Hand-over note after the visit to the robot rental firm.

They hire out robots by the month, mostly to machine shops with a peak in orders. They want a six-axis industrial arm with a two-finger air gripper. Each unit moves to a new site about ten times a year. Strangers set it up, drive it into things and send it back dirty. The firm repairs in its own depot, so a collision must not mean a new robot.

What they need:
- 10 kg between the fingers, on top of the gripper's own weight, at 1,420 mm from the first axis to the wrist centre.
- Parts 5 to 65 mm wide, held on 6 bar air. A part must not drop when the air fails.
- First axis ±150°. The first three axes reach 170°/s, the wrist axes 350°/s.
- Repeatability ±0.1 mm.
- Load ratings of 39 N m on axes four and five and 9.8 N m on axis six.
- 20,000 running hours before the main drives need an overhaul.
- IP54. No cable or hose of ours outside the arm, where it can snag.
- 134 kg with the gripper, for their lifting trolley.

It must fit what they own:
- Bed plates with four M16 threads, 250 mm apart across and 287 mm lengthwise, and two 10 mm dowels, 250 mm apart and 38 mm behind the rear pair. The foot must stay within 420 x 330 mm.
- Tools with an ISO 9409-1-80-6-M8 face.
- Separate control cabinets: three-phase 200 V, 1 kW on average.

Volume is 1,000 a year. Works cost should stay under €12,000 without the cabinet.

We have the usual shop for this trade: sheet work, lathes, machining centres, grinding, gear cutting, welding, and an assembly and test hall. Outside we can call on foundries, forges, moulders, printers, platers, hardeners and the drive, bearing and pneumatics suppliers.

The designer's answer:

**What 10 kg at full stretch asks**

The pads lie 293 mm beyond the wrist centre. With the arm level, the load alone puts 10 x 9.81 x (0.60 + 0.67 + 0.29) = 153 N m on J2. With the links' estimated masses J2 holds about 760 N m and J3 about 291 N m. Both are to be confirmed by weighing.

At J5 the load gives 10 x 9.81 x 0.293 = 29 N m; gripper and wrist bring it near the 39 N m rating. On J6, 9.8 N m is the load held 100 mm off axis.

J1 alone, at its top speed of 180°/s (3.14 rad/s), pulls on the grip with 10 x 3.14² x 1.71 = 169 N, or 195 N with the weight. Braking with its 1,000 N m peak adds 10 x 1.71 x 1,000 / 112 = 153 N across that pull, 248 N in all; the 112 kg m² follow from the 750 J at the J1 stop. J2 and J3 turning the same way at full speed would pull with 10 x (3.32² x 0.60 + 6.98² x 0.96) = 530 N.

**Where the drives sit**

Links of 150, 600, 170 and 648 mm give 150 + 600 + √(170² + 648²) = 1,420 mm.

| Choice | Taken | Alternative | Why it loses |
|---|---|---|---|
| Elbow drive | On the elbow axis | At the shoulder, with a linkage | Saves (3.3 + 6.3) x 9.81 x 0.6 = 57 N m of 760, but adds exposed joints and limits the elbow's turn |
| J5 and J6 motors | In the forearm | Behind the elbow, with nested shafts | Saves 2 x 1.4 x 9.81 x 0.41 = 11 N m at J3, but fills the J4 bore that six cables and hoses need |
| J1 to J3 gears | Cycloidal reducers with main bearings | Planetary gearheads and separate bearings | 3 arcmin of play is 1.2 mm at full reach |
| Wrist gears | Spur pair and hypoid pair | Three more precision reducers | The cost aim; a hypoid ring also leaves J4 hollow |
| Large shells | Cast | Milled from plate | The upper arm alone would start as 832 x 232 x 76 mm, 40 kg |

**Torque, axis by axis**

Rated output is motor torque x ratio x 0.8, or x 0.65 through a hypoid pair.

| Axis | Motor, N m | Ratio | Rated, N m | Asked, N m |
|---|---|---|---|---|
| J1 | 3.2 | 131 | 330 | no gravity; about 640 in motion, of a 1,000 peak |
| J2 | 9.5 | 156 | 1,000, the reducer's limit | 760 |
| J3 | 3.2 | 141 | 360 | 291 |
| J4, J5 | 1.27 | 62.5 | 50 | 39 |
| J6 | 1.27 | 50 | 41 by the sum, rated at 38 | 9.8 |

J2's motor holds the arm with 760 / (156 x 0.8) = 6.1 N m, 64% of its rating. Copper loss is then 41% of rated, which helps the 1 kW average. Its brake holds 10 x 156 = 1,560 N m, twice gravity.

The life target sizes the reducers. At a mean 600 N m and 15 rpm, J2 gives 6,000 x (1,000/600)^(10/3) = 33,000 h. J3 gives 40,000 h at 233 N m.

**Getting the J2 reducer into the shoulder**

Its flange is 208 mm, so the barrel's mouth is bored to 210. The flange nearly fills the barrel, so the harness comes in round it, through a slot in the barrel's wall. The bulkhead is therefore set back 34 mm, and the cable loop lies over the flange. Twelve M8 screws hold the case by friction: 12 x 22,000 x 0.15 x 0.097 = 3,800 N m, against a 1,500 N m peak.

**A stop that is meant to be bent**

At 210°/s and full stretch the arm would bring an estimated 750 J to J1's end of travel. Inside the base, a steel arm under the reducer meets a tapered pin at ±171°. The pin is left soft and should absorb about 800 J in bending. It comes out with its holder through the base's right side, so the depot replaces a turned pin and not a reducer.

**Wrist**

Hypoid and mitre meshes are set by shims. Crossed-roller bearings, 55 x 120 x 15, carry J4, J5 and J6; one size serves all three. J5 and J6 share an oil bath on one side of the wrist, and a sealed ball bearing supports the other side. Turning J5 also turns J6, which the controller corrects.

**Gripper**

Two 32 mm cylinders close the jaws by pulling: π/4 x (32² - 12²) x 0.6 = 415 N each. At a friction of 0.5, two pads hold 415 N. That covers J1's 248 N but not J2 and J3 together, so with a full load the controller must hold the two, turning the same way, to 240°/s (4.19 rad/s) in all. They then pull with 10 x (3.32² x 0.60 + 4.19² x 0.96) = 235 N, at most 333 N with the weight. J1 at top speed as well makes it 235 + 169 = 404 N, or √(404² + 98²) = 416 N with the weight, and J5 can add to that. With a full load the controller must therefore reckon the pull of all axes together, braking and emergency stops included, and slow them until it is at most 333 N, weight included. Coolant can bring friction down to 0.2, which holds only 166 N, so the pads need lips or notches that carry the part by its shape. Two racks and a pinion keep the jaws centred. A pilot-operated check valve at the cylinders traps the air when the supply fails. The opening runs from 2 to 72 mm.

The wrist's bore is open, so a split grommet round both hoses closes the adapter behind the gripper. Each rack slides through a lip seal, as a plain hole would let coolant in. The piston rods' slots end at the cylinders, which are set against the end walls with liquid gasket; a thicker bead on the back plate fills the 0.5 mm behind them.

**What the main pieces are made of**

| Pieces | Material | Process | What it asks of the shape |
|---|---|---|---|
| Base, turret, arm, elbow, forearm, wrist shells, most covers | A356 | Sand casting, then machining | 1° draft, 2 to 3 mm stock; walls mostly 6 mm, 4 to 4.5 in elbow, forearm and arm cover |
| Output plates, turret plate, J4 housing, gear cover, side cap, nose ring | 6061-T6 | Turning | Seats that must run true share a chucking |
| Motor plate, cheek, gripper body, sliders, fingers | 6061-T6 | Milling | Pockets with cutter radii |
| Flat lids and plates | 6061-T6, S355 | Laser | Small holes drilled or tapped |
| Tray, brackets, clamps | S355, DC01 | Laser and bending | Tumbled edges beside cables |
| Spur gears of the axes | 16MnCr5 | Hobbing, case hardening | Centre gear drilled before hardening |
| Shafts, tool flange | 42CrMo4 | Turning, grinding | Hardened seal tracks |
| Bell mouth, J4 liner | Acetal | Turning | Round bodies; no mould to pay for |

Sand moulds suit 1,000 a year, and cores make the closed shells that a die can't release. The teardrop cover and barrel cap each serve shoulder and elbow.

Motors, reducers, hypoid and mitre sets, bearings, seals, cylinders, guides and valves are bought.

**Cables that turn inside the arm**

Power and signals enter behind the base through inlets of two sizes, so the plugs can't be swapped. The harness rises through a 36 mm tube in J1. At shoulder and elbow it rolls as a U in a chamber round the reducer. Moving stretches are loose, greased cores in a sleeve. Through the hollow wrist, a twin coiled hose gives the length that J5 draws. The two hoses are bare only where they cross from forearm to wrist. Three guides along the elbow and forearm take the renter's own hoses.

**Assembly and depot work**

1. Fit floor plate and connector plate to the base, and bolt it down.
2. Build the turret with the J1 drive and lower it on. Three of the ring's six screws lie under the shoulder, so J1 is swung to reach them.
3. Fit the J2 drive, upper arm, elbow with its J3 and J4 drives, and forearm. Draw in the harness on the way, since its loops are tied before the output plates close them in.
4. Shim the wrist on a bench and bolt it on.
5. Plug and clamp the rest of the harness, close the covers, fit the gripper.

Sight glasses, oil plugs, grease ports and backup cells are reached from outside.

**Check against the brief**

| Target | Verdict |
|---|---|
| 1,420 mm reach | Met |
| 10 kg payload | To be tested; J2 is at 76% and J3 at 81% of rating on estimated masses, and J2 and J3, or more axes, may not swing a full load at top speed together |
| Parts 5 to 65 mm | Met with flat pads, 2 to 72 mm; to be checked with shaped ones, whose lips must stand out less than 2.5 mm each or they meet before a 5 mm part is held |
| Grip without air | Missed with coolant on flat pads: they hold 166 N, where J1's top speed asks 195 N and J2 and J3 together up to 333 N; their lips or notches have to be worked out on the renters' parts. Dry, to be tested |
| J1 ±150° | Met, ±170° |
| 170 and 350°/s | To be tested. The drives are set for 180 and 400°/s or more, but J3 lifting at full stretch needs 291 x 2.97 / 0.8 = 1,080 W from a 1,000 W motor, so it uses short-time torque |
| ±0.1 mm | To be tested |
| 39, 39 and 9.8 N m | Motors suffice; hypoid sets to be tested |
| 20,000 h | To be tested; J2 and J3 reducers calculate above it, while J1's reducer and the hypoid sets are still to be calculated |
| IP54 | To be tested; the arm's covers sit on liquid gasket, and a grommet, two rack seals and gasket close the gripper |
| No outside cables | Missed at the wrist: two air hoses are bare for about 40 mm between forearm and wrist, and for up to 160 mm more as J5 tilts. Will the firm accept this? A way through J5's axis means a new wrist |
| 134 kg | Missed: about 154 kg estimated |
| Bed plate and foot | Met for threads and foot: 18 mm holes at 250 x 287 mm, foot 373 x 290 mm. Missed for the dowels: both holes are round, and 10 °C of warming makes the aluminium foot outgrow a steel bed by 250 x 11 x 10⁻⁶ x 10 = 0.03 mm, twice an H7 hole's tolerance. One must become a slot |
| Tool face | Met for circle, pilot and dowel; the M8 threads are 10 mm deep, to be checked against the screws of their tools |
| 200 V | Met, all six motors are 200 V types; the firm must tell us whether its cabinets' amplifiers give the peaks of 20 A for J2 and 18 A for J1 and J3, and read these encoders |
| 1 kW average | To be tested |
| Repair after a collision | To be tested; the stop pin guards only J1's ends of travel, and which piece gives first in a blow to the tool or arm has to be worked out |
| €12,000 | Not costed; castings, hypoid wrist gears and repeated motors, bearings and covers serve it |

The extra mass is the price of full covers and a J2 drive with reserve; the trolley must be checked. If it isn't rated for 154 kg, 20 kg must come out of castings and drives, or the firm must agree to a stronger trolley. J2 to J6 have no hard stops and rely on the controller. J2 and J3 need them, as a runaway arm can crush someone; their strength is to be worked out, and they may cost J2 travel. J3 now turns 445°, so a fixed stop takes more than 445 - 360 = 85° of it. At J4 to J6 a runaway would strain the cables and hoses, so the need for stops there must be settled too. The stop pin has only some 7% of energy in hand, so J1's amplifier is set to hold it to 180°/s. That still leaves 750 x (180/210)² = 551 J, and a motor that pushes on with 1,000 N m adds 350 J over the 20° (0.35 rad) in which the pin bends: 901 J against 800. Pin, holder and stop arm must be made stronger, for a runaway at the motor's own top speed. The outstretched tool sags an estimated 2 mm.

Not yet in the model that follows:

- Holding up release: shaped pads, a slot for one bed dowel, a stronger J1 stop, the controller's speed limits with a full load, stops for J2 and J3, the need for them at J4 to J6, the mass or trolley, and the firm's answers on the hoses and its cabinets' amplifiers.

design.py (build123d, millimetres) builds the pieces and their assembly, and ends with product, the parts list, where each made piece names the folder of its shop programs. Its other words: bodies: what moves as one, the first standing still; joins: how the copies of a body hold; joints: a tree, each at 0 in the pose drawn; stops: copies that meet at the end of a range; couples: gears, screws, belts and cables; cables: drawn only; order: each copy with the way it comes from, and how far; show: about six seconds of the product at work; stands: false if it is held, hung or bolted down; mounted: what a wall, door or bench holds; yearly: how many are made in a year; spec: the ratings, loads, sizes and flows of such a product; drives: what moves each axis; tools: tool points with their payload; tolerances: datums, sizes and fits that matter, by piece. Part 1 of 6:

FILE: design.py
"""Six-axis industrial arm, 10 kg payload, 1,420 mm reach, with a pneumatic two-finger gripper.

Each link has its own frame: x forward, y to the robot's left (the upper arm's side), z up.
"""

from functools import cache
from math import acos, atan2, ceil, cos, degrees, hypot, pi, radians, sin, sqrt, tan
from typing import NamedTuple

from build123d import *


# ---------------------------------------------------------------- axes
SHOULDER_X, SHOULDER_Z = 150, 500
UPPER_ARM, ELBOW_OFFSET = 600, 170
FOREARM, WRIST = 648, 100  # J5 lies behind the wrist cheek
BED_T = 18  # the anchor bolts stand out this far under the base
LEAN, RISE = 42, 21.5

# ---------------------------------------------------------------- shop standards
DRAFT, STOCK, WALL, LEAD_IN = 1, 3, 6, 0.5
LIGHT_WALL, FOREARM_WALL = 4, 4.5  # thin, since J2 holds them out: of the elbow casing and the arm cover; of the forearm
EDGE_BREAK = 0.3  # the mill breaks the open edges of its faces; they are drawn square
SLOT_PLAY = 0.5  # of two dowels far apart, the second stands in a slot, with so much room each way along their line
DOWEL_POSITION = 0.02  # a round dowel hole beside a spigot, or in a pair that lines up bearings, is within this zone
SPIGOT_POSITION = 0.03  # the zone of that spigot
CLOSE, SLIP, WIDE_SLIP = 0.02, 0.04, 0.1  # play on the diameter: in a gear or bearing, of a pilot, of a pilot over 100
PRESS, PIN_PRESS, HEAVY_PRESS = 0.02, 0.03, 0.08  # interference: of a bearing's seat, of a pin, of a turned tube
BACKLASH, MITRE_BACKLASH = 0.08, 0.04
SHIM_T = 0.5  # nominal: shims are picked to set each hypoid and mitre mesh and the pinion bearings' preload
PITCH = {3: 0.5, 4: 0.7, 5: 0.8, 6: 1, 8: 1.25, 10: 1.5}
TAP_DRILL = {3: 2.5, 4: 3.3, 5: 4.2, 6: 5, 8: 6.8, 10: 8.5}
CLEARANCE = {3: 3.4, 4: 4.5, 5: 5.5, 6: 6.6, 8: 9, 10: 11}
COUNTERBORE = {3: 6.5, 4: 8, 5: 10, 6: 11, 8: 15, 10: 18}
HEAD = {3: (5.5, 2.5), 4: (7, 3), 5: (8.5, 4), 6: (10, 5), 8: (13, 6), 10: (16, 8), 16: (24, 14)}  # ISO 4762: head, key
DRILL_POINT = 140
CORD, GROOVE_W, GROOVE_DEPTH = 2, 2.8, 1.55  # O-rings
MARK_D, MARK_DEPTH = 4, 6  # a notch on each side of every joint: the two line up at the axis's zero
X, Y, Z = Vector(1, 0, 0), Vector(0, 1, 0), Vector(0, 0, 1)


def facing(way, x=0, y=0, z=0, first=None):
    """A place at x, y, z whose own z points along way."""
    return Location(Plane((x, y, z), x_dir=first or (Y if abs(way.X) > 0.9 else X), z_dir=way))


def circle_of(at, diameter, count, start=0, step=None):
    return [at * Rot(0, 0, start + k * (step or 360 / count)) * Pos(diameter / 2, 0, 0) for k in range(count)]


def corners_of(at, length, width):
    return [at * Pos(i * length / 2, j * width / 2, 0) for i in (-1, 1) for j in (-1, 1)]


def slot_on(dowels):
    """The mouth of the slot in the piece that goes on two dowels; x runs from the first to the second."""
    first, second = [dowel.position for dowel in dowels]
    return facing(-dowels[1].z_axis.direction, *second, first=second - first)


def polar(radius, angle):
    return radius * cos(radians(angle)), radius * sin(radians(angle))


def broken(profile, size=LEAD_IN):
    """A turned profile of (radius, height), anticlockwise, with a chamfer on each square outside edge."""
    points = []
    for a, b, c in zip(profile[-1:] + profile[:-1], profile, profile[1:] + profile[:1]):
        a, b, c = Vector(*a), Vector(*b), Vector(*c)
        back, on = (a - b).normalized(), (c - b).normalized()
        cut = b.X > 0 and on.cross(back).Z > 0.99
        points += [(round(p.X, 3), round(p.Y, 3)) for p in ((b + back * size, b + on * size) if cut else (b,))]
    return points


class Screws(NamedTuple):
    """A set of socket cap screws. grip: from the head to the first thread. places: the heads, in the frame of link."""

    name: str
    d: int
    length: int
    grip: float
    link: Location
    places: list


class Key(NamedTuple):
    """A parallel key to DIN 6885: its width, how far it stands out of the shaft, and the keyway's depth in the hub."""

    width: int
    proud: float
    keyway: float


def key_for(shaft):
    return Key(5, 2, 2.3) if shaft <= 17 else Key(6, 2.5, 2.8)


class Motor(NamedTuple):
    """An AC servo motor with brake, absolute encoder and its own shaft seal.

    socket: from the flange to the power socket. tail: the width at the encoder.
    """

    watts: int
    newton_metres: float
    flange: int
    spigot: int
    bolt_circle: int
    screw: int
    shaft: int
    shaft_length: int
    stator: int
    brake: int
    encoder: int
    grams: int
    holds: float
    socket: int
    tail: int


class Inlet(NamedTuple):
    """A heavy-duty panel connector. modules: the contacts' diameter, columns and rows in each of its inserts."""

    flange: tuple
    body: tuple
    holes: tuple
    modules: list


class Reducer(NamedTuple):
    """A two-stage cycloidal reducer with its main bearings and its own shaft seal."""

    ratio: float
    flange: int
    body: int
    carrier: int
    bolt_circle: int
    screw: int
    grams: int
    screws: int = 8
    rating: str = ""


class Barrel(NamedTuple):
    """The drive in the shoulder's or the elbow's barrel, and the room round it.

    setback: how far its bulkhead is set back from the arm. hub: how much longer its output plate's hub is.
    lands: the radii of the motor's and the reducer's machined seats. way: the harness's slot past the bulkhead, and its length.
    entry: the angle and radius at which the harness comes in. hand: the way round that its loop runs.
    loop: the height of the loop's fixed run, and the radius at which its U ends.
    clock: the angle of the reducer's first screw, which keeps its holes from the grease ways and the bracket's holes.
    """

    motor: Motor
    reducer: Reducer
    wall: int
    setback: int
    hub: int
    lands: tuple
    way: tuple
    entry: tuple
    hand: int
    loop: tuple
    clock: int = 0

    @property
    def bulkhead(self):
        return Pos(0, -self.setback, 0)

    @property
    def carrier(self):
        return Pos(0, -self.hub, 0)


# ---------------------------------------------------------------- frames of the links
ORIGIN = Location()
ROBOT = Pos(0, 0, BED_T) * Rot(0, 0, 180)
SHOULDER_HUB = Pos(SHOULDER_X, 0, SHOULDER_Z)  # in the turret
ELBOW_HUB = Pos(0, 0, -ELBOW_OFFSET) * Rot(0, RISE, 0)  # in the elbow casing
SHOULDER = ROBOT * SHOULDER_HUB
ARM = SHOULDER * Rot(0, -90 - LEAN, 0)
ELBOW = ARM * Pos(UPPER_ARM, 0, 0) * Rot(0, 90 + LEAN, 0)
FORE = ELBOW * ELBOW_HUB.inverse()
HAND = FORE * Pos(FOREARM, 0, 0)
TOOL = HAND * Pos(WRIST, 0, 0)

# ---------------------------------------------------------------- bought drives
J1_MOTOR = J3_MOTOR = Motor(1000, 3.2, 80, 70, 90, 6, 16, 40, 100, 36, 28, 3300, 4, 84, 80)
J2_MOTOR = Motor(3500, 9.5, 130, 110, 145, 8, 22, 45, 114, 38, 28, 9000, 10, 70, 80)  # JEM 1401 FF145
WRIST_MOTOR = Motor(400, 1.27, 60, 50, 70, 5, 14, 30, 76, 33, 26, 1400, 1.3, 60, 60)
MOTOR_FLANGE_T, SPIGOT_H, SHAFT_SHOULDER = 9, 3, 4
SOCKET_H, POWER_THREAD, SIGNAL_THREAD, PLUG_LENGTH, PLUG_SCREWED = 11, 17, 12, 24, 6
J1_REDUCER = Reducer(36.6, 222, 194, 176, 208, 8, 13500)
J2_RATED, J3_RATED = 1000, 412  # N m
J2_REDUCER = Reducer(156, 208, 179, 154, 194, 8, 13000, 12, f", rated {J2_RATED} N m")
J3_REDUCER = Reducer(141, 159, 130, 114, 145, 6, 6300, 8, f", rated {J3_RATED} N m")
J1_TEETH, J4_TEETH, WRIST_TEETH = (28, 100), (52, 65), (40, 50)  # pinion and wheel, module 1
GEAR_W, WHEEL_HUB, HYPOID_RATIOS = 12, (22, 3), {"J4": 50, "J5": 50, "J6": 40}
HYPOID_OFFSET, HYPOID_D, HYPOID_TEETH_D, HYPOID_RIM = 31, 100, 76, 2
HYPOID_TIP_D, SPACER_D, WHEEL_KEY_LENGTH = 18.5, 19, 12  # the teeth stand over the journal, so all goes on from the rear
J4_RING_T, WRIST_RING_T, HYPOID_HEAD = 12, 10, 7  # from a ring gear's seat to its pitch face; from there to the pinion's axis
WRIST_STAGGER = 4  # between the J5 and J6 pinions, so that each one's teeth clear the other's ring gear
PINION_WAY_D, FRONT_SHIM, SMALL_SHIM = 23, (22, 32), (20, 28)  # DIN 988
PINION_JOURNAL = 63  # from the ring gear's axis to the pinion's front bearing
FRONT_BEARING, REAR_BEARING, THIN_BEARING = (15, 32, 9), (12, 28, 8), (25, 37, 7)  # 7002, 7001, 6805
END_WASHER = 24
HYPOID_WASHER, HYPOID_GRIP, HYPOID_SCREW_ROOM = 16, 3, 3.5  # a pinion's end screw, and its room behind the rear bearing
ROLLER_BORE, ROLLER_SPLIT, ROLLER_D, ROLLER_W = 55, 84, 120, 15  # crossed-roller bearing
ROLLER_INNER_CIRCLE, ROLLER_OUTER_CIRCLE, ROLLER_HOLES, ROLLER_SINK = 65, 105, 8, 5.5
J1_SEAL, HUB_SEAL, J4_REAR_SEAL, SPINDLE_SEAL, CROSS_SEAL = (180, 200, 12), (75, 90, 6), (55, 70, 8), (50, 62, 7), (25, 35, 7)
J1_SLEEVE, DUST_SEAL = (175, 180, 20), (200, 210, 7)  # the J1 seal's hardened track; the seal of each harness chamber
# The other lip seals run on tracks that are induction-hardened to 52 HRC and plunge-ground
SEAL_SINK, SEAL_SHOULDER_D = 0.5, 82  # a hub seal lies under the face that it is pressed in from, on a shoulder
MITRE_MODULE, MITRE_TEETH, MITRE_FACE = 2, 40, 12
GLASS_THREAD, GLASS_PITCH, OIL_PLUG, PORT_SEAT_D, PORT_THREAD = 16, 1.5, 8, 15, 12

# ---------------------------------------------------------------- base
PLINTH_FRONT, PLINTH_REAR, PLINTH_H = 163, -210, 47
PLINTH_HALF = 145
NOTCH_FRONT, NOTCH_REAR, NOTCH_H = 77, -128, 10
COLUMN_R, COLUMN_HALF, COLUMN_FLARE = 122, 141, -120
BASE_H, SHELF_REAR, SHELF_EDGE, SHELF_ROOT = 305, -290, 287, 230
RIM_R, RIM_UNDER, RIM_ROOT = 158, 277, 266
POCKET_FRONT, POCKET_REAR, POCKET_TOP, POCKET_Y, RELIEF_Y = -119, -187, 170, 105, 126
BASE_WALL, DECK_Z, DECK_HOLE_R = 6, 35, 95
ANCHORS = [(x, y) for x in (135, -152) for y in (-125, 125)]  # for M16 anchors
ANCHOR_D, ANCHOR_SINK_D, ANCHOR_SINK_Z, ANCHOR_WASHER = 18, 34, 34, (17, 30, 3)
REAR_SEAT, REAR_SEAT_Y, REAR_SEAT_Z = (52, 24), 108, 39  # milled from the side, under each pocket's roof
REAR_SEATS = [facing(Y * (y / abs(y)), x, REAR_SEAT_Y * y / abs(y), REAR_SEAT_Z + REAR_SEAT[1] / 2) for x, y in ANCHORS[2:]]
BED_PINS, BED_PIN = [facing(-Z, -190, y) for _, y in ANCHORS[2:]], (10, 15)  # reamed for two dowels in the bed
PANEL_X, PANEL_Z, PANEL_W, PANEL_H, PANEL_RIM, PLATE_T = -165, 140, 184, 136, 14, 4
PANEL_WINDOW, PANEL_WALL, FLOOR_PLATE_D = (156, 120), 14, 222
RING_Z, RING_D, RING_FLANGE_T, COLLAR_D, RING_H = 291, 314, 14, 248, 42
RING_BOLT_CIRCLE = 292
TRAP_R, TRAP_W, TRAP_FLOOR = 111, 15, 33  # a channel in the collar catches dirt outside the seal
RING_DOWEL = Pos(*polar(RING_BOLT_CIRCLE / 2, -30), RING_Z)

# The J1 stop, inside the base. An arm under the reducer meets a tapered pin at +-171 degrees. The outstretched robot brings
# 750 J at 210 degrees/s and full load; the pin yields at 920 N m, 31 kN at the arm, and takes 800 J in bending 50 degrees.
# A struck pin comes out with its holder through the base's right side, and is renewed
STOP_R, STOP_Z, STOP_PAD_Y, STOP_PAD_T, STOP_PAD_R = 96, 200, -135, 23, 71
STOP_WINDOW_D, STOP_FLANGE_D, STOP_FLANGE_T, STOP_CIRCLE, STOP_PILOT = 110, 136, 12, 121, 12
STOP_NOSE, STOP_LEDGE = 57, 12  # the holder reaches in so far, with its ledge so far under its axis
STOP_PIN_D, STOP_TIP_D, STOP_COLLAR, STOP_SHANK, STOP_ROOT, STOP_PIN_H = 24, 13, (30, 2), 38, 6, 55
STOP_ARM_T, STOP_ARM = 20, [(106, 6, 2), (83, 6, 3), (77, 33, 20), (53, 65, 10), (34, 52, 10), (54, 0, 30)]  # one half
STOP_AT = facing(-Y, 0, STOP_PAD_Y, STOP_Z)
STOP_PIN_AT = Pos(0, -STOP_R, STOP_Z - STOP_LEDGE)

PANEL_AT = facing(-X, PANEL_X, 0, PANEL_Z, first=-Y)
POWER_SPOT, SIGNAL_SPOT, INLET_H, INLET_T = (0, 35), (36, -10), 28, 4  # on the connector plate
# Shells of size 24B and 6B, so that neither of the cabinet's plugs fits the other's inlet
POWER_INLET = Inlet((140, 43), (107, 35), (130, 32), [(4, 1, 3)] * 3 + [(2.5, 2, 3)] * 2 + [(1.6, 3, 4)])
SIGNAL_INLET = Inlet((80, 43), (56, 35), (70, 32), [(1.6, 6, 4)])
BATTERY_SPOT, BATTERY_BODY, BATTERY_FLANGE, BATTERY_HOLES = (-42, -24), 58, 72, 64
CELL_D, CELL_LENGTH = 26, 50  # R14
AIR_SPOT, AIR_THREAD, AIR_PITCH, EARTH_SPOT = (8, -43), 14, 1, (50, -43)
FLOOR_PLATE_AT = Pos(0, 0, DECK_Z - PLATE_T)
BOARD_T, STANDOFF_H, STANDOFF_D, BOARD_SIZE, BOARD_R, BOARD_HOLES = 1.6, 12, 4.2, (70, 50), 2, (62, 42)
BATTERY_BOARD_AT = FLOOR_PLATE_AT * Pos(50, 0, STANDOFF_H) * Rot(0, 0, 90)
CLAMP_T, CLAMP_W, CLAMP_SPAN, CLAMP_H, CLAMP_PITCH, CLAMP_LENGTH = 1.5, 14, 58, 15, 78, 90
CLAMP_PAD_W, PINCH = 8, 0.5  # a rubber pad under each clamp presses on every cable
CABLE_D = {
    "Arm power": 11, "Arm signal": 8, "Air": 6, "J1 power": 8, "J2 power": 8, "J1 encoder": 5, "J2 encoder": 5, "J5 power": 7,
    "J6 power": 7, "J5 encoder": 5, "J6 encoder": 5, "Close hose": 4, "Open hose": 4, "Arm earth": 3,
}
# Where the cables lie across each clamp, and beside each other in the rolling loops
BASE_LANES = {
    "J1 power": -24, "J2 power": -15.5, "Arm power": -5.5, "J1 encoder": 3, "J2 encoder": 8.5, "Arm signal": 15.5, "Air": 23,
}
LOOP_LANES = {"Arm power": 0, "Arm signal": 10.5, "Air": 18.5}
ARM_LANES, EARTH_LANE = {name: 4 - lane for name, lane in LOOP_LANES.items()}, 24
TRAY_LANES = {"J5 power": -23, "J6 power": -15, "J5 encoder": 6, "J6 encoder": 12, "Close hose": 18, "Open hose": 23}
FOREARM_LANES = {"J6 power": -22, "J6 encoder": -12, "Close hose": -3, "Open hose": 3, "J5 encoder": 12, "J5 power": 22}
EARTH_AT, LUG_T, LUG_REACH, LUG_H = PANEL_AT * Pos(*EARTH_SPOT, 0) * Rot(180, 0, 0), 1, 12, 10
BASE_CLAMP_AT = Pos(-45, 0, DECK_Z) * Rot(0, 0, 90)

# ---------------------------------------------------------------- J1 and turret
CARRIER_Z, J1_LENGTH, J1_FLANGE_T, J1_CARRIER_CIRCLE = 312, 68, 22, 140
TURRET_PLATE_D, TURRET_HUB_H, TURRET_PLATE_H = 250, 23, 50
GEAR_ROOM_D, GEAR_ROOM_H, PINION_HOLE_D, CENTRE_GEAR_Z = 110, 25, 36, 322
CENTRE_GEAR_BORE, CENTRE_GEAR_CIRCLE, INPUT_HUB_D = 50, 61, 72
TUBE_D, TUBE_BORE, TUBE_LENGTH, TUBE_COLLAR, TUBE_GROOVE = 42, 36, 122, (46, 4), 112
TURRET_Z = CARRIER_Z + TURRET_PLATE_H
DRUM_R, DRUM_TOP, DRUM_SLOPE = 122, 530, 15
WAIST_Y, WAIST_LOW, WAIST_HIGH, WAIST_COVE = 107, 387, 426, 12  # a scoop in the drum's left side, under the teardrop
FOOT_BORE_R, FOOT_T, FOOT_CIRCLE = 104, 20, 224
LID_T, LID_FRONT, LID_R = 4, 152, 118
HATCH_REAR, HATCH_FRONT, HATCH_HALF = -107, 4, 56
J1_OFFSET = sum(J1_TEETH) / 2
TURRET_PLATE_AT = Pos(0, 0, CARRIER_Z)
J1_MOTOR_AT = facing(-Z, -J1_OFFSET, 0, TURRET_Z, first=-Y)
J1_ROTOR_AT = facing(-Z, -J1_OFFSET, 0, TURRET_Z)
CENTRE_GEAR_AT = Pos(0, 0, CENTRE_GEAR_Z) * Rot(0, 0, 180 / J1_TEETH[1])
LID_AT = Pos(-DRUM_R, 0, DRUM_TOP) * Rot(0, -DRUM_SLOPE, 0)
LID_CENTRE = DRUM_R / cos(radians(DRUM_SLOPE))
RIM_Z, J1_WAY_Y = TURRET_Z - 14, -48  # the middle of the turret plate's rim; where grease drops into the gear room
# Grease goes in over the centre gear, passes the reducer and its main bearing, and leaves under the seal
J1_INLET, J1_OUTLET = facing(-Y, 9, 3 - TURRET_PLATE_D / 2, RIM_Z), facing(-Y, 0, 3 - COLLAR_D / 2, CARRIER_Z + 3)
EYE_FLAT, EYE_FLAT_SIZE = TURRET_PLATE_D / 2 - 2, (50, 30)  # seats of two M10 eyebolts for lifting
J1_MARK_SPOT = polar((COLLAR_D + TURRET_PLATE_D) / 4, -70)
RING_MARK, PLATE_MARK = Pos(*J1_MARK_SPOT, RING_Z + RING_H), facing(-Z, *J1_MARK_SPOT, CARRIER_Z + TURRET_HUB_H)
STOP_ARM_AT = facing(-Z, z=CARRIER_Z - J1_LENGTH, first=Y)
TURRET_DOWELS, TURRET_DOWEL = circle_of(Pos(0, 0, TURRET_Z), FOOT_CIRCLE, 2, 76, -152), (8, 10)

# ---------------------------------------------------------------- shoulder and elbow barrels
BARREL_R, BARREL_LEFT, BARREL_RIGHT = 117, 126, -175
TAIL_REACH, TAIL_R, TAIL_ANGLE, TAIL_BOLT_REACH, TAIL_BOLT_HALF = 148, 70, 4, 168, 35
TAIL_RIGHT = -100
DISC_R, TEARDROP_T, TEARDROP_BORE, TEARDROP_CIRCLE = 116, 22, 204, 219
CAP_H, CAP_RIM_T, CAP_CIRCLE, CAP_OPENING_R = 25, 11, 208, 95
CAP_LAND_T, CAP_BOSS_H = 6, 17  # the barrel's rim under the cap, and its boss at each screw
MOTOR_SEAT, REDUCER_SEAT, REDUCER_FLANGE_T, REDUCER_PILOT, CARRIER_FACE = 22, 44, 18, 3, 110
WEB_Y, REDUCER_PAD_R, PILOT_RIM = 30, 91, 6
OUTPUT_D, OUTPUT_T, OUTPUT_HUB_D, OUTPUT_CIRCLE, OUTPUT_PILOT, ARM_PILOT = DUST_SEAL[0], 20, 100, 80, 54, 56
OUTPUT_WINDOW_R, OUTPUT_WINDOW_W, OUTPUT_WINDOW_ARC, EDGING_T, DUST_SEAT = 86, 20, 44, 2, 13
INPUT_GEAR_WALL, INPUT_GEAR_END, DOWEL_RELIEF_D = 6, 64, 9
LOOP_R, LOOP_EXIT_R, LOOP_ARC, LOOP_H = 99, 86, 280, 77  # the harness's rolling loop
J2_ENTRY, J3_ENTRY = 180, 230  # where it passes each bulkhead
# The J2 reducer's flange fills its barrel, so it lies under the loop, and the harness comes in round it from the tail
J2_BARREL = Barrel(
    J2_MOTOR, J2_REDUCER, WALL, setback=34, hub=20, lands=(93, 104.5), way=((115, 20, J2_ENTRY + 16, 58), 86),
    entry=(J2_ENTRY, 112), hand=1, loop=(43, 96),
)
J3_BARREL = Barrel(
    J3_MOTOR, J3_REDUCER, LIGHT_WALL, setback=0, hub=0, lands=(78, REDUCER_PAD_R + 2), way=((LOOP_R, 17, J3_ENTRY, 34), 34),
    entry=(J3_ENTRY, LOOP_R), hand=-1, loop=(37, LOOP_EXIT_R), clock=7,
)
BARRELS = [J2_BARREL, J3_BARREL]
J2_MOUTH_D, J2_MOUTH_DEPTH = J2_REDUCER.flange + 2, 15  # the shoulder's rim is bored to pass the reducer
NIPPLES, NIPPLE_Y = [(12, 113), (32, 109)], 33
NIPPLES_AT = SHOULDER_HUB * J2_BARREL.bulkhead  # along the barrel they stand over its bulkhead
GREASE_Z, GREASE_WAY = 66, 4.5  # where the nipples' ways turn into the reducer
J3_PORTS, J3_GREASE_Z = [(-6, 112), (12, 112)], 44  # the same under the elbow's barrel
J3_PORTS_AT = Pos(0, 0, -ELBOW_OFFSET) * Rot(0, 180, 0)
# A bracket on each bulkhead, to which the fixed end of the rolling loop is tied
BRACKET_T, BRACKET_W, BRACKET_HEEL, BRACKET_FACE, BRACKET_H, BRACKET_HOLES, BUNDLE_MIDDLE = 3, 36, 60, 93, 26, (72, 10), 11
TIE_W, TIE_T, TIE_Z, TIE_NOTCH = 7.6, 1.4, 14, 2
J2_BRACKET_AT, J3_BRACKET_AT = [
    barrel.bulkhead * Rot(0, barrel.hand * degrees(BUNDLE_MIDDLE / barrel.entry[1]) - barrel.entry[0], 0)
    * facing(-Y, barrel.entry[1] - LOOP_R, MOTOR_SEAT)
    for barrel in BARRELS
]
TEARDROP_AT = Rot(0, TAIL_ANGLE, 0) * facing(Y, y=BARREL_LEFT)
TEARDROP_DOWELS = circle_of(TEARDROP_AT, TEARDROP_CIRCLE, 2, -112, 224)  # they centre its seal on the reducer
TEARDROP_DOWEL = (4, 6)
TEARDROP_MARK = Pos(*polar(DISC_R, -30), TEARDROP_T)
CAP_AT = facing(-Y, y=BARREL_RIGHT)
REDUCER_AT = facing(Y, y=REDUCER_SEAT)
BARREL_MOTOR_AT = facing(Y, y=MOTOR_SEAT, first=-X)

# ---------------------------------------------------------------- upper arm
ARM_IN, DISC_T, ARM_HALF = 150, 24, 76
ARM_FLOOR, ARM_ROOF, ARM_OUT, ARM_WINDOW_HALF, ARM_CLAMP_Y = 159, 217, 226, 47, 194
ARM_BOLT_CIRCLE, ARM_BOLT_STEP = 184, 36
ARM_COVER_HALF, ARM_COVER_T, ARM_SCREW_HALF, ARM_SCREW_PITCH, ARM_COVER_STOCK = 66, 8, 56, 120, 2
ARM_ENDS = [ORIGIN, Pos(UPPER_ARM, 0, 0) * Rot(0, 180, 0)]  # at each end x points along the arm
OUTPUT_AT = facing(Y, y=CARRIER_FACE)
ARM_COVER_AT = facing(Y, UPPER_ARM / 2, ARM_OUT)
ARM_CLAMPS_AT = [end * facing(Y, 165, ARM_CLAMP_Y, first=Z) for end in ARM_ENDS]
ARM_EARTH_AT, EARTH_BOSS_D = facing(Y, UPPER_ARM - 132, ARM_FLOOR + 11, -30), 20
# Dowels clock the arm to each output plate, and this to its reducer
ARM_DOWEL, CARRIER_DOWEL = facing(Y, -ARM_BOLT_CIRCLE / 2, ARM_IN), facing(Y, -20, CARRIER_FACE - 5)
CARRIERS_AT = [ARM * end * barrel.carrier for end, barrel in zip(ARM_ENDS, BARRELS)]
ARM_MARKS = [  # at zero the upper arm stands upright and the forearm lies level
    hub * TEARDROP_AT * TEARDROP_MARK * facing(-Z, z=ARM_IN - BARREL_LEFT - TEARDROP_T)
    for hub in (Rot(0, 90, 0), Pos(UPPER_ARM, 0, 0) * Rot(0, 90 + RISE, 0))
]

# ---------------------------------------------------------------- elbow casing and J4
BOX_HALF_H, BOX_CHAMFER, BOX_ROUND = 84, 17, 6
BOX_HALF_W = 104
CASING_FRONT, CASING_REAR = 192, -232
GUSSET = [(40, -70), (136, -70), (98, -116), (40, -150)]
GUSSET_ROOM = [(72, -70), (116, -70), (116, -82), (98, -103, 5), (86, -90)]  # cored from inside the casing
END_COVER = [(36, 87), (75, 24), (56, -87)]  # its facets: behind the seam, high
END_WALL, REAR_OPENING = 5, (160, 124)
OIL_REAR, OIL_FRONT, PARTITION_T = 126, 160, 10
J4_HOUSING_D, J4_HOUSING_T, J4_HOUSING_PILOT, J4_HOUSING_CIRCLE = 154, 14, 130, 141
J4_FLANGE_D, J4_FLANGE_T, J4_FLANGE_CIRCLE, J4_BORE, J4_SHAFT_END = 124, 10, 106, 44, 114
J4_PAD_Y, J4_PLATE, J4_PLATE_T, J4_SLEEVE_D = -106, (-60, 106, 48), 15, 38
J4_LID_H, J4_LID_WALL, J4_GEAR_GAP = 32, 11, 2.5
J4_CENTRES = sum(J4_TEETH) / 2
J4_PINION_X = OIL_FRONT - J4_RING_T - HYPOID_HEAD
J4_WHEEL_AT = -J4_PAD_Y + WRIST_MOTOR.shaft_length - GEAR_W
J4_DRIVE_AT = facing(-Y, J4_PINION_X - J4_CENTRES, J4_PAD_Y, HYPOID_OFFSET)
J4_MOTOR_AT = J4_DRIVE_AT * Rot(0, 0, 180)
J4_PINION_AT = facing(-Y, J4_PINION_X, 0, HYPOID_OFFSET)
J4_SLEEVE_AT = J4_PINION_AT * Pos(0, 0, -J4_PAD_Y)
J4_LID_AT = J4_DRIVE_AT * Pos(0, 0, J4_PLATE_T)
J4_DOWELS, J4_DOWEL = [J4_LID_AT * Pos(28, y, 0) for y in (-38.5, 38.5)], (4, 6)
J4_OIL_PLUGS = [J4_LID_AT * Pos(30, y, J4_LID_H) for y in (-22, 22)]
J4_DRAIN, DRAIN_BOSS_H = facing(-Y, 143, 1.5 - BOX_HALF_W, -56), 11
J4_LINER_BORE, J4_LINER_COLLAR, J4_MARK_SPOT = 40, (52, 3), (-BOX_HALF_W, -40)
# A barb round the liner's tip snaps into a recess in the J4 shaft, since acetal creeps and shrinks out of a press fit
BARB_H, BARB_LEAD, BARB_LENGTH, BARB_PLAY, BARB_RECESS_D = 0.4, 3, 4, 0.3, 47
CASING_MARK = facing(X, CASING_FRONT, *J4_MARK_SPOT)
J4_AT = facing(X, OIL_FRONT)
J4_RING_AT = J4_AT * Rot(180, 0, 0)
END_COVER_AT = facing(-X, CASING_REAR, first=Z)
TRAY_Z, TRAY_LENGTH, TRAY_W, TRAY_LIP, TRAY_WINDOW = -42, 190, 150, 34, (96, 160, -68, 62)
TRAY_AT = Pos(CASING_REAR, 0, TRAY_Z)
JUNCTION_AT, JUNCTION_SIZE, JUNCTION_HOLES = TRAY_AT * Pos(40, -44, 0), (44, 58, 36), 56
VALVE_AT, VALVE_SIZE, VALVE_HOLES = TRAY_AT * Pos(50, 60, 0), (66, 18, 32), 76
# The valve exhausts into the casing, and a breather in the right wall lets that air out
BREATHER_AT, BREATHER_LENGTH = facing(-Y, VALVE_AT.position.X, -BOX_HALF_W), 7
ELBOW_BOARD_AT = TRAY_AT * Pos(50, 18, STANDOFF_H - PLATE_T)
TRAY_CLAMP_AT = TRAY_AT * Pos(TRAY_LENGTH - 12, 8, 0) * Rot(0, 0, 90)

# ---------------------------------------------------------------- forearm
FOREARM_REAR, COVER_Y = 195, 84
FOREARM_FRONT, FLARE_START, GEARBOX_Y, ROOT_FACE, ROOT_BORE = 482, 270, -149, 218, 84
ROOT_LAND_D, DRIVER_WINDOW, DRIVER_HOLE_D = 130, 59, 13  # for the screws at its root
FOREARM_CLAMP_AT = facing(Y, 275, -38, 0, first=Z)
COVER_TIP, COVER_TIP_R, COVER_WALL, COVER_OPENING_HALF = 640, 100, 5, 62
COVER_SCREWS_X, COVER_SCREW_PITCH, COVER_SCREW_HALF = 207, 130, 71
TOP_CAP_X, TOP_CAP_D, TOP_CAP_H = 267, 46, 9
POSTS_X, POST_SCREW_Z, POST_PAD_Z, POST_PAD_D = (-92, 137, 385), 36, 42, 44
POST_T, POST_W, POST_EYE_R, POST_TOP = 3, 22, 9, 113
POSTS_AT = [Pos(x, BOX_HALF_W, POST_SCREW_Z) for x in POSTS_X]
FOREARM_COVER_AT = facing(Y, y=COVER_Y)
FOREARM_MARK = facing(-X, FOREARM_REAR, *J4_MARK_SPOT)

# ---------------------------------------------------------------- wrist, about its centre
FORK_HALF, SLOT_X, MOTOR_PLATE_T, HOSE_HOLE_D = 71, -122, 15, 26
MOTOR_FACE = FOREARM_FRONT - FOREARM
GEARBOX_REAR = MOTOR_FACE + MOTOR_PLATE_T
GEARBOX_R, J5_SEAT_Y, GEAR_COVER_Y, GEAR_COVER_T, GEAR_COVER_CIRCLE, CHAMBER_D = 70, -80, -135, 10, 130, 121
CHEEK_TIP, CHEEK_TIP_R, CHEEK_HALF = 33, 90, 62
WRIST_R, WRIST_LEFT, WRIST_RIGHT, WRIST_BACK, WRIST_BORE = 58, 60, -66, -62, 88
NOSE_R, NOSE_SEAM, NOSE_END = 67, 72, 94
J6_SEAT, NOSE_RING_T, NOSE_RECESS_D = 59, 9, 117
SIDE_CAP_D, SIDE_CAP_T, SIDE_CAP_CIRCLE, SPIGOT_GROOVE = 108, 8, 98, -4
CROSS_SHAFT_D, KEYED_HUB_D, MITRE_BACK, SPINDLE_BORE, SPINDLE_SEAT_D = 20, 34, 56, 45, 52
FLANGE_D, FLANGE_T, FLANGE_CIRCLE, FLANGE_BORE, FLANGE_DOWEL = 100, 16, 80, 50, 8  # ISO 9409-1-80-6-M8
WRIST_CENTRES = sum(WRIST_TEETH) / 2
J5_RING_Y = J5_SEAT_Y - ROLLER_W
J5_PINION_Y = J5_RING_Y - WRIST_RING_T - HYPOID_HEAD
J6_PINION_Y = J5_PINION_Y - WRIST_STAGGER
J6_RING_Y = J6_PINION_Y - HYPOID_HEAD - WRIST_RING_T
WRIST_PINION_SPOTS = [(J5_PINION_Y, HYPOID_OFFSET), (J6_PINION_Y, -HYPOID_OFFSET)]
WRIST_WHEEL_AT = -MOTOR_FACE - WRIST_MOTOR.shaft_length
WRIST_MOTORS_AT = [facing(X, MOTOR_FACE, y + WRIST_CENTRES, z) for y, z in WRIST_PINION_SPOTS]
WRIST_PINIONS_AT = [facing(-X, 0, y, z) * Rot(0, 0, 180 / WRIST_TEETH[1]) for y, z in WRIST_PINION_SPOTS]
MOTOR_PLATE_AT = facing(X, MOTOR_FACE)
GEARBOX_DOWELS = [facing(-X, GEARBOX_REAR, 20, z) for z in (-45, 45)]
WRIST_DOWELS = [facing(X, MOTOR_FACE, -5, z) for z in (-74, 74)]  # they set the wrist on the J4 axis
CHEEK_AT = facing(Y, y=FORK_HALF)
CHEEK_DOWELS = [facing(Y, -137, FORK_HALF, z) for z in (-38, 38)]
J5_HUB_AT, J5_RING_AT = facing(-Y, y=WRIST_RIGHT), facing(-Y, y=J5_RING_Y)
GEAR_COVER_AT = facing(-Y, y=GEAR_COVER_Y)
WRIST_OIL_PLUGS = circle_of(GEAR_COVER_AT * Pos(0, 0, GEAR_COVER_T), 80, 2, 90)
SIDE_CAP_AT = facing(Y, y=WRIST_LEFT)
J6_AT = facing(X, J6_SEAT, first=Z)
J6_FRONT_AT = J6_AT * Pos(0, 0, ROLLER_W)
FLANGE_DOWEL_AT = circle_of(facing(X, first=Z), FLANGE_CIRCLE, 1, 30)[0]
MITRE_PORTS = [facing(Z * way, 0, -24 * way, (WRIST_R - 3) * way) for way in (1, -1)]  # J6's grease in and out
NOSE_O_RING, NOSE_GAP = 127, 0.2  # the nose ring clamps the bearing, and stands off the housing
CROSS_TAPER, TAPER_PRESS = 50, 0.03  # 1 : 50 on the diameter; a gear's interference once it stands on its shim
# The gripper's hoses enter the wrist over a bell mouth that stands still while the spindle turns
MOUTH_THROAT_D, MOUTH_D, MOUTH_LIP, MOUTH_H = 34, 90, 12, 16
MOUTH_PILOT, MOUTH_SLEEVE, MOUTH_CIRCLE, TAIL_BOSS_R = 2, (43, 18), 73, 42
MOUTH_AT, HOSE_LANES = facing(-X, WRIST_BACK), {"Close": 4, "Open": -4}
COIL_R = 14  # of the hoses' twin coil in the spindle; they leave it so far from the axis
CHEEK_MARK, SIDE_CAP_MARK = [facing(Y, CHEEK_TIP, y) for y in (COVER_Y, WRIST_LEFT + SIDE_CAP_T)]
NOSE_MARK, FLANGE_MARK = facing(X, NOSE_END, -NOSE_RECESS_D / 2), facing(X, WRIST, -FLANGE_D / 2)

# ---------------------------------------------------------------- gripper, from the flange's face
ADAPTER_D, ADAPTER_T, LUG_X, LUG_HALF = 128, 30, 14, 88
ADAPTER_FLOOR, ADAPTER_CUP_D, ADAPTER_BORE, BACK_PLATE_T = 8, 112, 40, 3
BODY_FRONT, BODY_HALF = 80, 105
BODY_HALF_W, BODY_WALL, BODY_END, BODY_FLOOR = 55, 10, 8, 6
BODY_REAR = ADAPTER_T + BACK_PLATE_T
ROD_X = (BODY_REAR + BODY_FRONT - BODY_FLOOR) / 2
GRIP_PINION_Y, GRIP_TEETH, AXLE_D, AXLE_LENGTH = -22, 18, 6, 50
RACK_D, RACK_PITCH_LINE, RACK_LENGTH, RACK_GAPS = 12, 5, 172, 18
RACK_SEAL = (RACK_D, 22, 5)  # the rest of the end wall guides the rack, which is ground where it slides
CYLINDER_Y, CYLINDER_W, CYLINDER_LENGTH, PISTON_D, ROD_D, CYLINDER_HOLES, STROKE = 19, 40, 70, 32, 12, 30, 35
# Two 15 mm miniature guides with long carriages bear 116 N m a jaw; the grip asks 58
RAIL_W, RAIL_H, RAIL_PITCH, RAILS_Y = 15, 10, 40, (-24, 24)
CARRIAGE_H, CARRIAGE_W, CARRIAGE_LENGTH, CARRIAGE_Z, CARRIAGE_HOLES = 16, 32, 59, 75, (25, 25)
SLIDER_T, SLIDER_W, SLIDER_IN, JAW_END, END_PLATE_T = 10, 84, 46, 150, 6
END_PLATE = [(24, -30), (44, -44), (108, -44), (108, 44), (44, 44), (24, 30)]
SLIDER_X = BODY_FRONT + CARRIAGE_H
FINGER_X = SLIDER_X + SLIDER_T
FINGER_T, GRIP_HALF, PAD_T, PAD_LENGTH, PAD_R = 12, 36, 2, 72, 2
FINGER = [
    (0, 46), (14, 48, 8), (26, 52, 4), (43, 38, 3), (124, 38), (124, 42, 2), (111, 59, 6), (64, 79, 10), (40, 74, 8), (28, 77, 6),
    (17, 77, 8), (0, 81),
]
GRIP_X = FINGER_X + FINGER[4][0] - 1 - PAD_LENGTH / 2  # the middle of the pads
FINGER_ROOT = 10  # tapped for two screws, whose heads stand between the carriages
FINGER_WINDOWS = [
    [(FINGER_ROOT, 54, 2.5), (22, 58, 2.5), (22, 69, 2.5), (FINGER_ROOT, 73, 2.5)],
    [(35, 59, 3), (49, 47, 3), (108, 47, 2.5), (63, 69, 4), (42, 66, 3)],
]
RACK_REACH = GRIP_TEETH / 2 + RACK_PITCH_LINE
RACKS_Y = (GRIP_PINION_Y + RACK_REACH, RACK_REACH - GRIP_PINION_Y)  # each in its own jaw's frame
JAWS = [ORIGIN, Rot(180, 0, 0)]
CYLINDER_TOP = BODY_HALF - BODY_END
CYLINDERS_AT = [Rot(0, turn, 0) * Pos(way * ROD_X, CYLINDER_Y, CYLINDER_TOP) for way, turn in ((1, 0), (-1, 180))]  # one a jaw
CARRIAGES_AT = [Pos(BODY_FRONT, y, CARRIAGE_Z) for y in RAILS_Y]
ADAPTER_AT = facing(X, first=Z)


# ---------------------------------------------------------------- screws
def motor_screws(name, motor, length, link, *seats):
    heads = [p for at in seats for p in circle_of(at * Pos(0, 0, -MOTOR_FLANGE_T) * Rot(180, 0, 0), motor.bolt_circle, 4, 45)]
    return Screws(name, motor.screw, length, MOTOR_FLANGE_T, link, heads)


def clamp_screws(name, length, link, *clamps):
    return Screws(name, 4, length, CLAMP_T, link, [
        at * Pos(x, 0, CLAMP_T) for at in clamps for x in (-CLAMP_PITCH / 2, CLAMP_PITCH / 2)
    ])


def standoff_screws(name, link, board):
    return Screws(name, 3, 6, BOARD_T, link, corners_of(board * Pos(0, 0, BOARD_T), *BOARD_HOLES))


class BarrelScrews(NamedTuple):
    case: Screws
    motor: Screws
    tail: Screws
    ring: Screws
    cap: Screws
    bracket: Screws


def barrel_screws(axis, hub, barrel, bracket):
    """The screws at a shoulder or elbow barrel, in the frame of its hub."""
    reducer, flange = barrel.reducer, barrel.bulkhead * REDUCER_AT * Pos(0, 0, REDUCER_FLANGE_T)
    return BarrelScrews(
        Screws(
            f"{axis} case screw", reducer.screw, 35 if reducer.screw == 8 else 30, REDUCER_FLANGE_T, hub,
            circle_of(flange, reducer.bolt_circle, reducer.screws, barrel.clock),
        ),
        motor_screws(f"{axis} motor screw", barrel.motor, 20, hub, barrel.bulkhead * BARREL_MOTOR_AT),
        Screws(f"{axis} teardrop bolt", 10, 25, 10, hub, [
            TEARDROP_AT * Pos(-TAIL_BOLT_REACH, y, 10) for y in (-TAIL_BOLT_HALF, TAIL_BOLT_HALF)
        ]),
        Screws(f"{axis} teardrop screw", 4, 25, 17, hub, circle_of(TEARDROP_AT * Pos(0, 0, 17), TEARDROP_CIRCLE, 3, -75, 75)),
        Screws(f"{axis} cap screw", 5, 16, 6, hub, circle_of(CAP_AT * Pos(0, 0, 6), CAP_CIRCLE, 6, 30)),
        Screws(f"{axis} bracket screw", 5, 12, BRACKET_T, hub, [
            bracket * Pos(BRACKET_HOLES[0], way * BRACKET_HOLES[1], BRACKET_T) for way in (-1, 1)
        ]),
    )


FRONT_ANCHORS, REAR_ANCHORS = [
    Screws(f"{end} anchor bolt", 16, head + BED_T, head, ROBOT, [Pos(x, y, head) for x, y in spots])
    for end, head, spots in (
        ("Front", ANCHOR_SINK_Z + ANCHOR_WASHER[2], ANCHORS[:2]), ("Rear", REAR_SEAT_Z + ANCHOR_WASHER[2], ANCHORS[2:]),
    )
]
FLOOR_SCREWS = Screws(
    "Floor plate screw", 5, 12, PLATE_T, ROBOT, circle_of(FLOOR_PLATE_AT * Rot(180, 0, 0), FLOOR_PLATE_D - 16, 4, 45),
)
PANEL_SCREWS = Screws(
    "Connector plate screw", 5, 12, PLATE_T, ROBOT,
    corners_of(PANEL_AT * Pos(0, 0, PLATE_T), PANEL_W - PANEL_RIM, PANEL_H - PANEL_RIM),
)
INLETS = [(POWER_INLET, POWER_SPOT), (SIGNAL_INLET, SIGNAL_SPOT)]
BATTERY_AT = PANEL_AT * Pos(*BATTERY_SPOT, PLATE_T)
INLET_SCREWS = Screws("Inlet screw", 4, 8, INLET_T, ROBOT, [
    p for inlet, middle in INLETS for p in corners_of(PANEL_AT * Pos(*middle, PLATE_T + INLET_T), *inlet.holes)
])
BATTERY_SCREWS = Screws("Battery cap screw", 4, 10, 6, ROBOT, corners_of(BATTERY_AT * Pos(0, 0, 6), BATTERY_HOLES, BATTERY_HOLES))
EARTH_SCREWS = Screws("Earth screw", 6, 12, 0, ROBOT, [PANEL_AT * Pos(*EARTH_SPOT, PLATE_T)])
BATTERY_BOARD_SCREWS = standoff_screws("Battery board screw", ROBOT, BATTERY_BOARD_AT)
BASE_CLAMP_SCREWS = clamp_screws("Base clamp screw", 6, ROBOT, BASE_CLAMP_AT)
RING_SCREWS = Screws("J1 ring screw", 8, 20, 5.5, ROBOT, circle_of(Pos(0, 0, RING_Z + 5.5), RING_BOLT_CIRCLE, 6))
J1_CASE_SCREWS = Screws(
    "J1 case screw", 8, 35, J1_FLANGE_T, ROBOT, circle_of(facing(-Z, z=RING_Z - J1_FLANGE_T), J1_REDUCER.bolt_circle, 8, 22.5),
)
J1_CARRIER_SCREWS = Screws(
    "J1 carrier screw", 8, 70, 56, ROBOT, circle_of(facing(-Z, z=CARRIER_Z - 56), J1_CARRIER_CIRCLE, 8, 22.5),
)
CENTRE_GEAR_SCREWS = Screws(
    "Centre gear screw", 5, 16, 6.5, ROBOT, circle_of(CENTRE_GEAR_AT * Pos(0, 0, 6.5), CENTRE_GEAR_CIRCLE, 6),
)
TURRET_SCREWS = Screws("Turret screw", 8, 35, 18, ROBOT, circle_of(facing(-Z, z=TURRET_Z - 18), FOOT_CIRCLE, 8, -133, 38))
STOP_HOLDER_SCREWS = Screws(
    "Stop holder screw", 6, 25, STOP_FLANGE_T, ROBOT, circle_of(STOP_AT * Pos(0, 0, STOP_FLANGE_T), STOP_CIRCLE, 8, 22.5),
)
STOP_ARM_SCREWS = Screws(
    "Stop arm screw", 10, 35, STOP_ARM_T, ROBOT, circle_of(STOP_ARM_AT * Pos(0, 0, STOP_ARM_T), J1_CARRIER_CIRCLE, 3, -45, 45),
)
EYEBOLTS = Screws("Eyebolt", 10, 17, 0, ROBOT, [facing(X * way, EYE_FLAT * way, 0, RIM_Z) for way in (1, -1)])  # in transport only
J1_MOTOR_SCREWS = motor_screws("J1 motor screw", J1_MOTOR, 20, ROBOT, J1_MOTOR_AT)
LID_SCREWS = Screws("Turret lid screw", 5, 12, LID_T, ROBOT, [
    LID_AT * Pos(x, y, LID_T) for x, half in ((55, 72), (141, 84)) for y in (-half, half)
])
J2_SCREWS = barrel_screws("J2", SHOULDER, J2_BARREL, J2_BRACKET_AT)

J3_SCREWS = barrel_screws("J3", ELBOW, J3_BARREL, J3_BRACKET_AT)
OUTPUT_SCREWS = [
    Screws(
        f"{axis} carrier screw", 10, 45 + barrel.hub, 29 + barrel.hub, ARM * end,
        circle_of(OUTPUT_AT * Pos(0, 0, 29), OUTPUT_CIRCLE, 12, 15),
    )
    for axis, end, barrel in zip(("J2", "J3"), ARM_ENDS, BARRELS)
]
ARM_BOLTS = [
    Screws(f"{axis} arm bolt", 10, 30, 13, ARM * end, circle_of(facing(Y, y=ARM_IN + 13), ARM_BOLT_CIRCLE, 6, 90, ARM_BOLT_STEP))
    for axis, end in zip(("J2", "J3"), ARM_ENDS)
]
ARM_COVER_SCREWS = Screws("Arm cover screw", 5, 12, 3, ARM, [
    facing(Y, x, ARM_OUT + 3, z) for x in range(0, UPPER_ARM + 1, ARM_SCREW_PITCH) for z in (-ARM_SCREW_HALF, ARM_SCREW_HALF)
])
ARM_CLAMP_SCREWS = clamp_screws("Arm clamp screw", 10, ARM, *ARM_CLAMPS_AT)
ARM_EARTH_SCREWS = Screws("Arm earth screw", 6, 12, LUG_T, ARM, [ARM_EARTH_AT * Pos(0, 0, LUG_T)])
J4_HOUSING_SCREWS = Screws(
    "J4 housing screw", 6, 16, 7, FORE, circle_of(facing(X, CASING_FRONT - J4_HOUSING_T + 7), J4_HOUSING_CIRCLE, 6),
)
J4_OUTER_SCREWS = Screws(
    "J4 bearing screw", 5, 18, ROLLER_W - ROLLER_SINK, FORE,
    circle_of(J4_AT * Pos(0, 0, ROLLER_SINK) * Rot(180, 0, 0), ROLLER_OUTER_CIRCLE, ROLLER_HOLES, 22.5),
)
J4_INNER_SCREWS = Screws(
    "J4 ring gear screw", 5, 30, ROLLER_W + 4.5, FORE,
    circle_of(J4_AT * Pos(0, 0, -4.5) * Rot(180, 0, 0), ROLLER_INNER_CIRCLE, ROLLER_HOLES),
)
ROOT_GRIP = ROOT_FACE - FOREARM_REAR - J4_FLANGE_T + 1
ROOT_SCREWS = Screws("Forearm screw", 6, 25, ROOT_GRIP, FORE, circle_of(facing(X, ROOT_FACE), J4_FLANGE_CIRCLE, 8, 22.5))
ROOT_DOWEL = facing(-X, ROOT_FACE - ROOT_GRIP, 0, J4_FLANGE_CIRCLE / 2)  # clocks the forearm on its shaft
ROOT_SLOT = ROOT_DOWEL * Rot(0, 0, 90)  # radial: the flange's rim centres the forearm
J4_PLATE_SCREWS = Screws(
    "J4 drive screw", 6, 25, J4_PLATE_T, FORE, [J4_LID_AT * Pos(x, y, 0) for x in (-51, 97) for y in (-40, 40)],
)
J4_LID_SCREWS = Screws("J4 lid screw", 4, 35, 27, FORE, [
    J4_LID_AT * Pos(x, y, 27) for x, y in ((-35, 0), (0, -35), (0, 35), (J4_CENTRES, -41.5), (J4_CENTRES, 41.5), (100, 0))
])
J4_MOTOR_SCREWS = motor_screws("J4 motor screw", WRIST_MOTOR, 16, FORE, J4_MOTOR_AT)
TRAY_SCREWS = Screws("Tray screw", 5, 12, PLATE_T, FORE, [facing(-X, CASING_REAR - PLATE_T, y, -68) for y in (-50, 50)])
JUNCTION_SCREWS = Screws("Junction screw", 4, 8, 4, FORE, [JUNCTION_AT * Pos(i * JUNCTION_HOLES / 2, 0, 4) for i in (-1, 1)])
VALVE_SCREWS = Screws("Valve screw", 4, 8, 4, FORE, [VALVE_AT * Pos(i * VALVE_HOLES / 2, 0, 4) for i in (-1, 1)])
ELBOW_BOARD_SCREWS = standoff_screws("Elbow board screw", FORE, ELBOW_BOARD_AT)
TRAY_CLAMP_SCREWS = clamp_screws("Tray clamp screw", 6, FORE, TRAY_CLAMP_AT)
END_COVER_SCREWS = Screws("End cover screw", 5, 40, 30, FORE, corners_of(END_COVER_AT * Pos(0, 0, 30), 100, 180))
CASING_POST_SCREWS = Screws("Casing post screw", 6, 12, POST_T, FORE, [at * facing(Y, y=POST_T) for at in POSTS_AT[:2]])
COVER_POST_SCREWS = Screws("Cover post screw", 6, 12, POST_T, FORE, [POSTS_AT[2] * facing(Y, y=POST_T)])
COVER_SCREWS = Screws("Forearm cover screw", 5, 16, 7, FORE, [
    facing(Y, COVER_SCREWS_X + k * COVER_SCREW_PITCH, COVER_Y + 7, z)
    for k in range(4)
    for z in (-COVER_SCREW_HALF, COVER_SCREW_HALF)
])
FOREARM_CLAMP_SCREWS = clamp_screws("Forearm clamp screw", 10, FORE, FOREARM_CLAMP_AT)
GEARBOX_SCREWS = Screws("Gearbox screw", 8, 50, 35, HAND, [facing(X, MOTOR_FACE + 35, y, z) for y in (-55, 48) for z in (-73, 73)])
MOTOR_PLATE_SCREWS = Screws("Motor plate screw", 5, 20, 9.5, HAND, [
    facing(-X, GEARBOX_REAR - 9.5, y, z) for y, z in ((-92, -72), (-92, 72), (-24, -45), (-24, 45), (-139, 0))
])
WRIST_MOTOR_SCREWS = motor_screws("Wrist motor screw", WRIST_MOTOR, 16, HAND, *WRIST_MOTORS_AT)
CHEEK_SCREWS = Screws("Cheek screw", 6, 16, 6, HAND, [facing(Y, -137, FORK_HALF + 6, z) for z in (-54, -22, 22, 54)])
J5_OUTER_SCREWS = Screws(
    "J5 bearing screw", 5, 18, ROLLER_W - ROLLER_SINK, HAND,
    circle_of(facing(-Y, y=J5_RING_Y + ROLLER_SINK), ROLLER_OUTER_CIRCLE, ROLLER_HOLES, 22.5),
)
J5_INNER_SCREWS = Screws(
    "J5 ring gear screw", 5, 45, WRIST_RIGHT - J5_RING_Y + 3, HAND,
    circle_of(facing(-Y, y=J5_RING_Y - 3), ROLLER_INNER_CIRCLE, ROLLER_HOLES),
)
GEAR_COVER_SCREWS = Screws("Gear cover screw", 4, 12, 5, HAND, circle_of(GEAR_COVER_AT * Pos(0, 0, 5), GEAR_COVER_CIRCLE, 6))
SIDE_CAP_SCREWS = Screws("Side cap screw", 4, 12, 3.5, HAND, circle_of(SIDE_CAP_AT * Pos(0, 0, 3.5), SIDE_CAP_CIRCLE, 4, 45))
MOUTH_SCREWS = Screws("Bell mouth screw", 4, 16, 6, HAND, circle_of(MOUTH_AT * Pos(0, 0, 6), MOUTH_CIRCLE, 4, 45))
NOSE_SCREWS = Screws(
    "Nose ring screw", 5, 30, ROLLER_W + 4, HAND, circle_of(J6_FRONT_AT * Pos(0, 0, 4), ROLLER_OUTER_CIRCLE, ROLLER_HOLES, 22.5),
)
FLANGE_HOLES = circle_of(J6_FRONT_AT * Pos(0, 0, 20), ROLLER_INNER_CIRCLE, ROLLER_HOLES, 15)  # two lie under the tool's threads
FLANGE_SCREWS = Screws("Tool flange screw", 5, 45, ROLLER_W + 20, HAND, [p for k, p in enumerate(FLANGE_HOLES) if k % 4 != 1])
ADAPTER_SCREWS = Screws(
    "Adapter screw", 8, 16, ADAPTER_FLOOR, TOOL, circle_of(ADAPTER_AT * Pos(0, 0, ADAPTER_FLOOR), FLANGE_CIRCLE, 6),
)
BODY_SCREWS = Screws(
    "Gripper screw", 5, 30, BODY_REAR - LUG_X, TOOL, corners_of(facing(-X, LUG_X), 2 * BODY_HALF_W - BODY_WALL, 158),
)
RAIL_SCREWS = Screws("Rail screw", 3, 10, 5, TOOL, [
    facing(X, BODY_FRONT + 5, y, (k - 2.5) * RAIL_PITCH) for k in range(6) for y in RAILS_Y
])
CYLINDER_SCREWS = Screws("Cylinder screw", 4, 16, BODY_END, TOOL, [
    p for at in CYLINDERS_AT for p in corners_of(at * Pos(0, 0, BODY_END), CYLINDER_HOLES, CYLINDER_HOLES)
])
CARRIAGE_SCREWS = [
    Screws(f"{jaw} carriage screw", 3, 10, 6, TOOL * at, [
        p for y in RAILS_Y for p in corners_of(facing(X, SLIDER_X + 6, y, CARRIAGE_Z), *CARRIAGE_HOLES)
    ])
    for jaw, at in zip(("Upper", "Lower"), JAWS)
]
FINGER_SCREWS = [
    Screws(f"{jaw} finger screw", 5, 20, SLIDER_T, TOOL * at, [facing(-X, SLIDER_X, 0, z) for z in (58.5, 68.5)])
    for jaw, at in zip(("Upper", "Lower"), JAWS)
]
END_PLATE_SCREWS = [
    Screws(
        f"{jaw} end plate screw", 4, 16, END_PLATE_T, TOOL * at,
        [Pos(SLIDER_X + SLIDER_T / 2, y, JAW_END + END_PLATE_T) for y in (-33, -11, 11, 33)],
    )
    for jaw, at in zip(("Upper", "Lower"), JAWS)
]
RACK_SCREWS = [
    Screws(f"{jaw} rack screw", 5, 16, END_PLATE_T, TOOL * at, [Pos(ROD_X, y, JAW_END + END_PLATE_T)])
    for jaw, at, y in zip(("Upper", "Lower"), JAWS, RACKS_Y)
]
ROD_SCREWS = [
    Screws(f"{jaw} piston rod screw", 6, 16, END_PLATE_T, TOOL * at, [Pos(ROD_X, way * CYLINDER_Y, JAW_END + END_PLATE_T)])
    for jaw, at, way in zip(("Upper", "Lower"), JAWS, (1, -1))
]


# ---------------------------------------------------------------- sketches and tool bodies
def outline(points, radius=0):
    """A face through (u, v) or (u, v, corner radius)."""
    with BuildSketch() as sketch:
        Polygon(*[p[:2] for p in points], align=None)
        for p in points:
            if r := p[2] if len(p) > 2 else radius:
                fillet(sketch.vertices().sort_by_distance((*p[:2], 0))[0], r)
    return sketch.face()


def rectangle(u0, u1, v0, v1, radius=0):
    return outline([(u0, v0), (u1, v0), (u1, v1), (u0, v1)], radius)


def disc(radius, u=0, v=0):
    return Face(Wire.make_circle(radius, Plane((u, v, 0))))
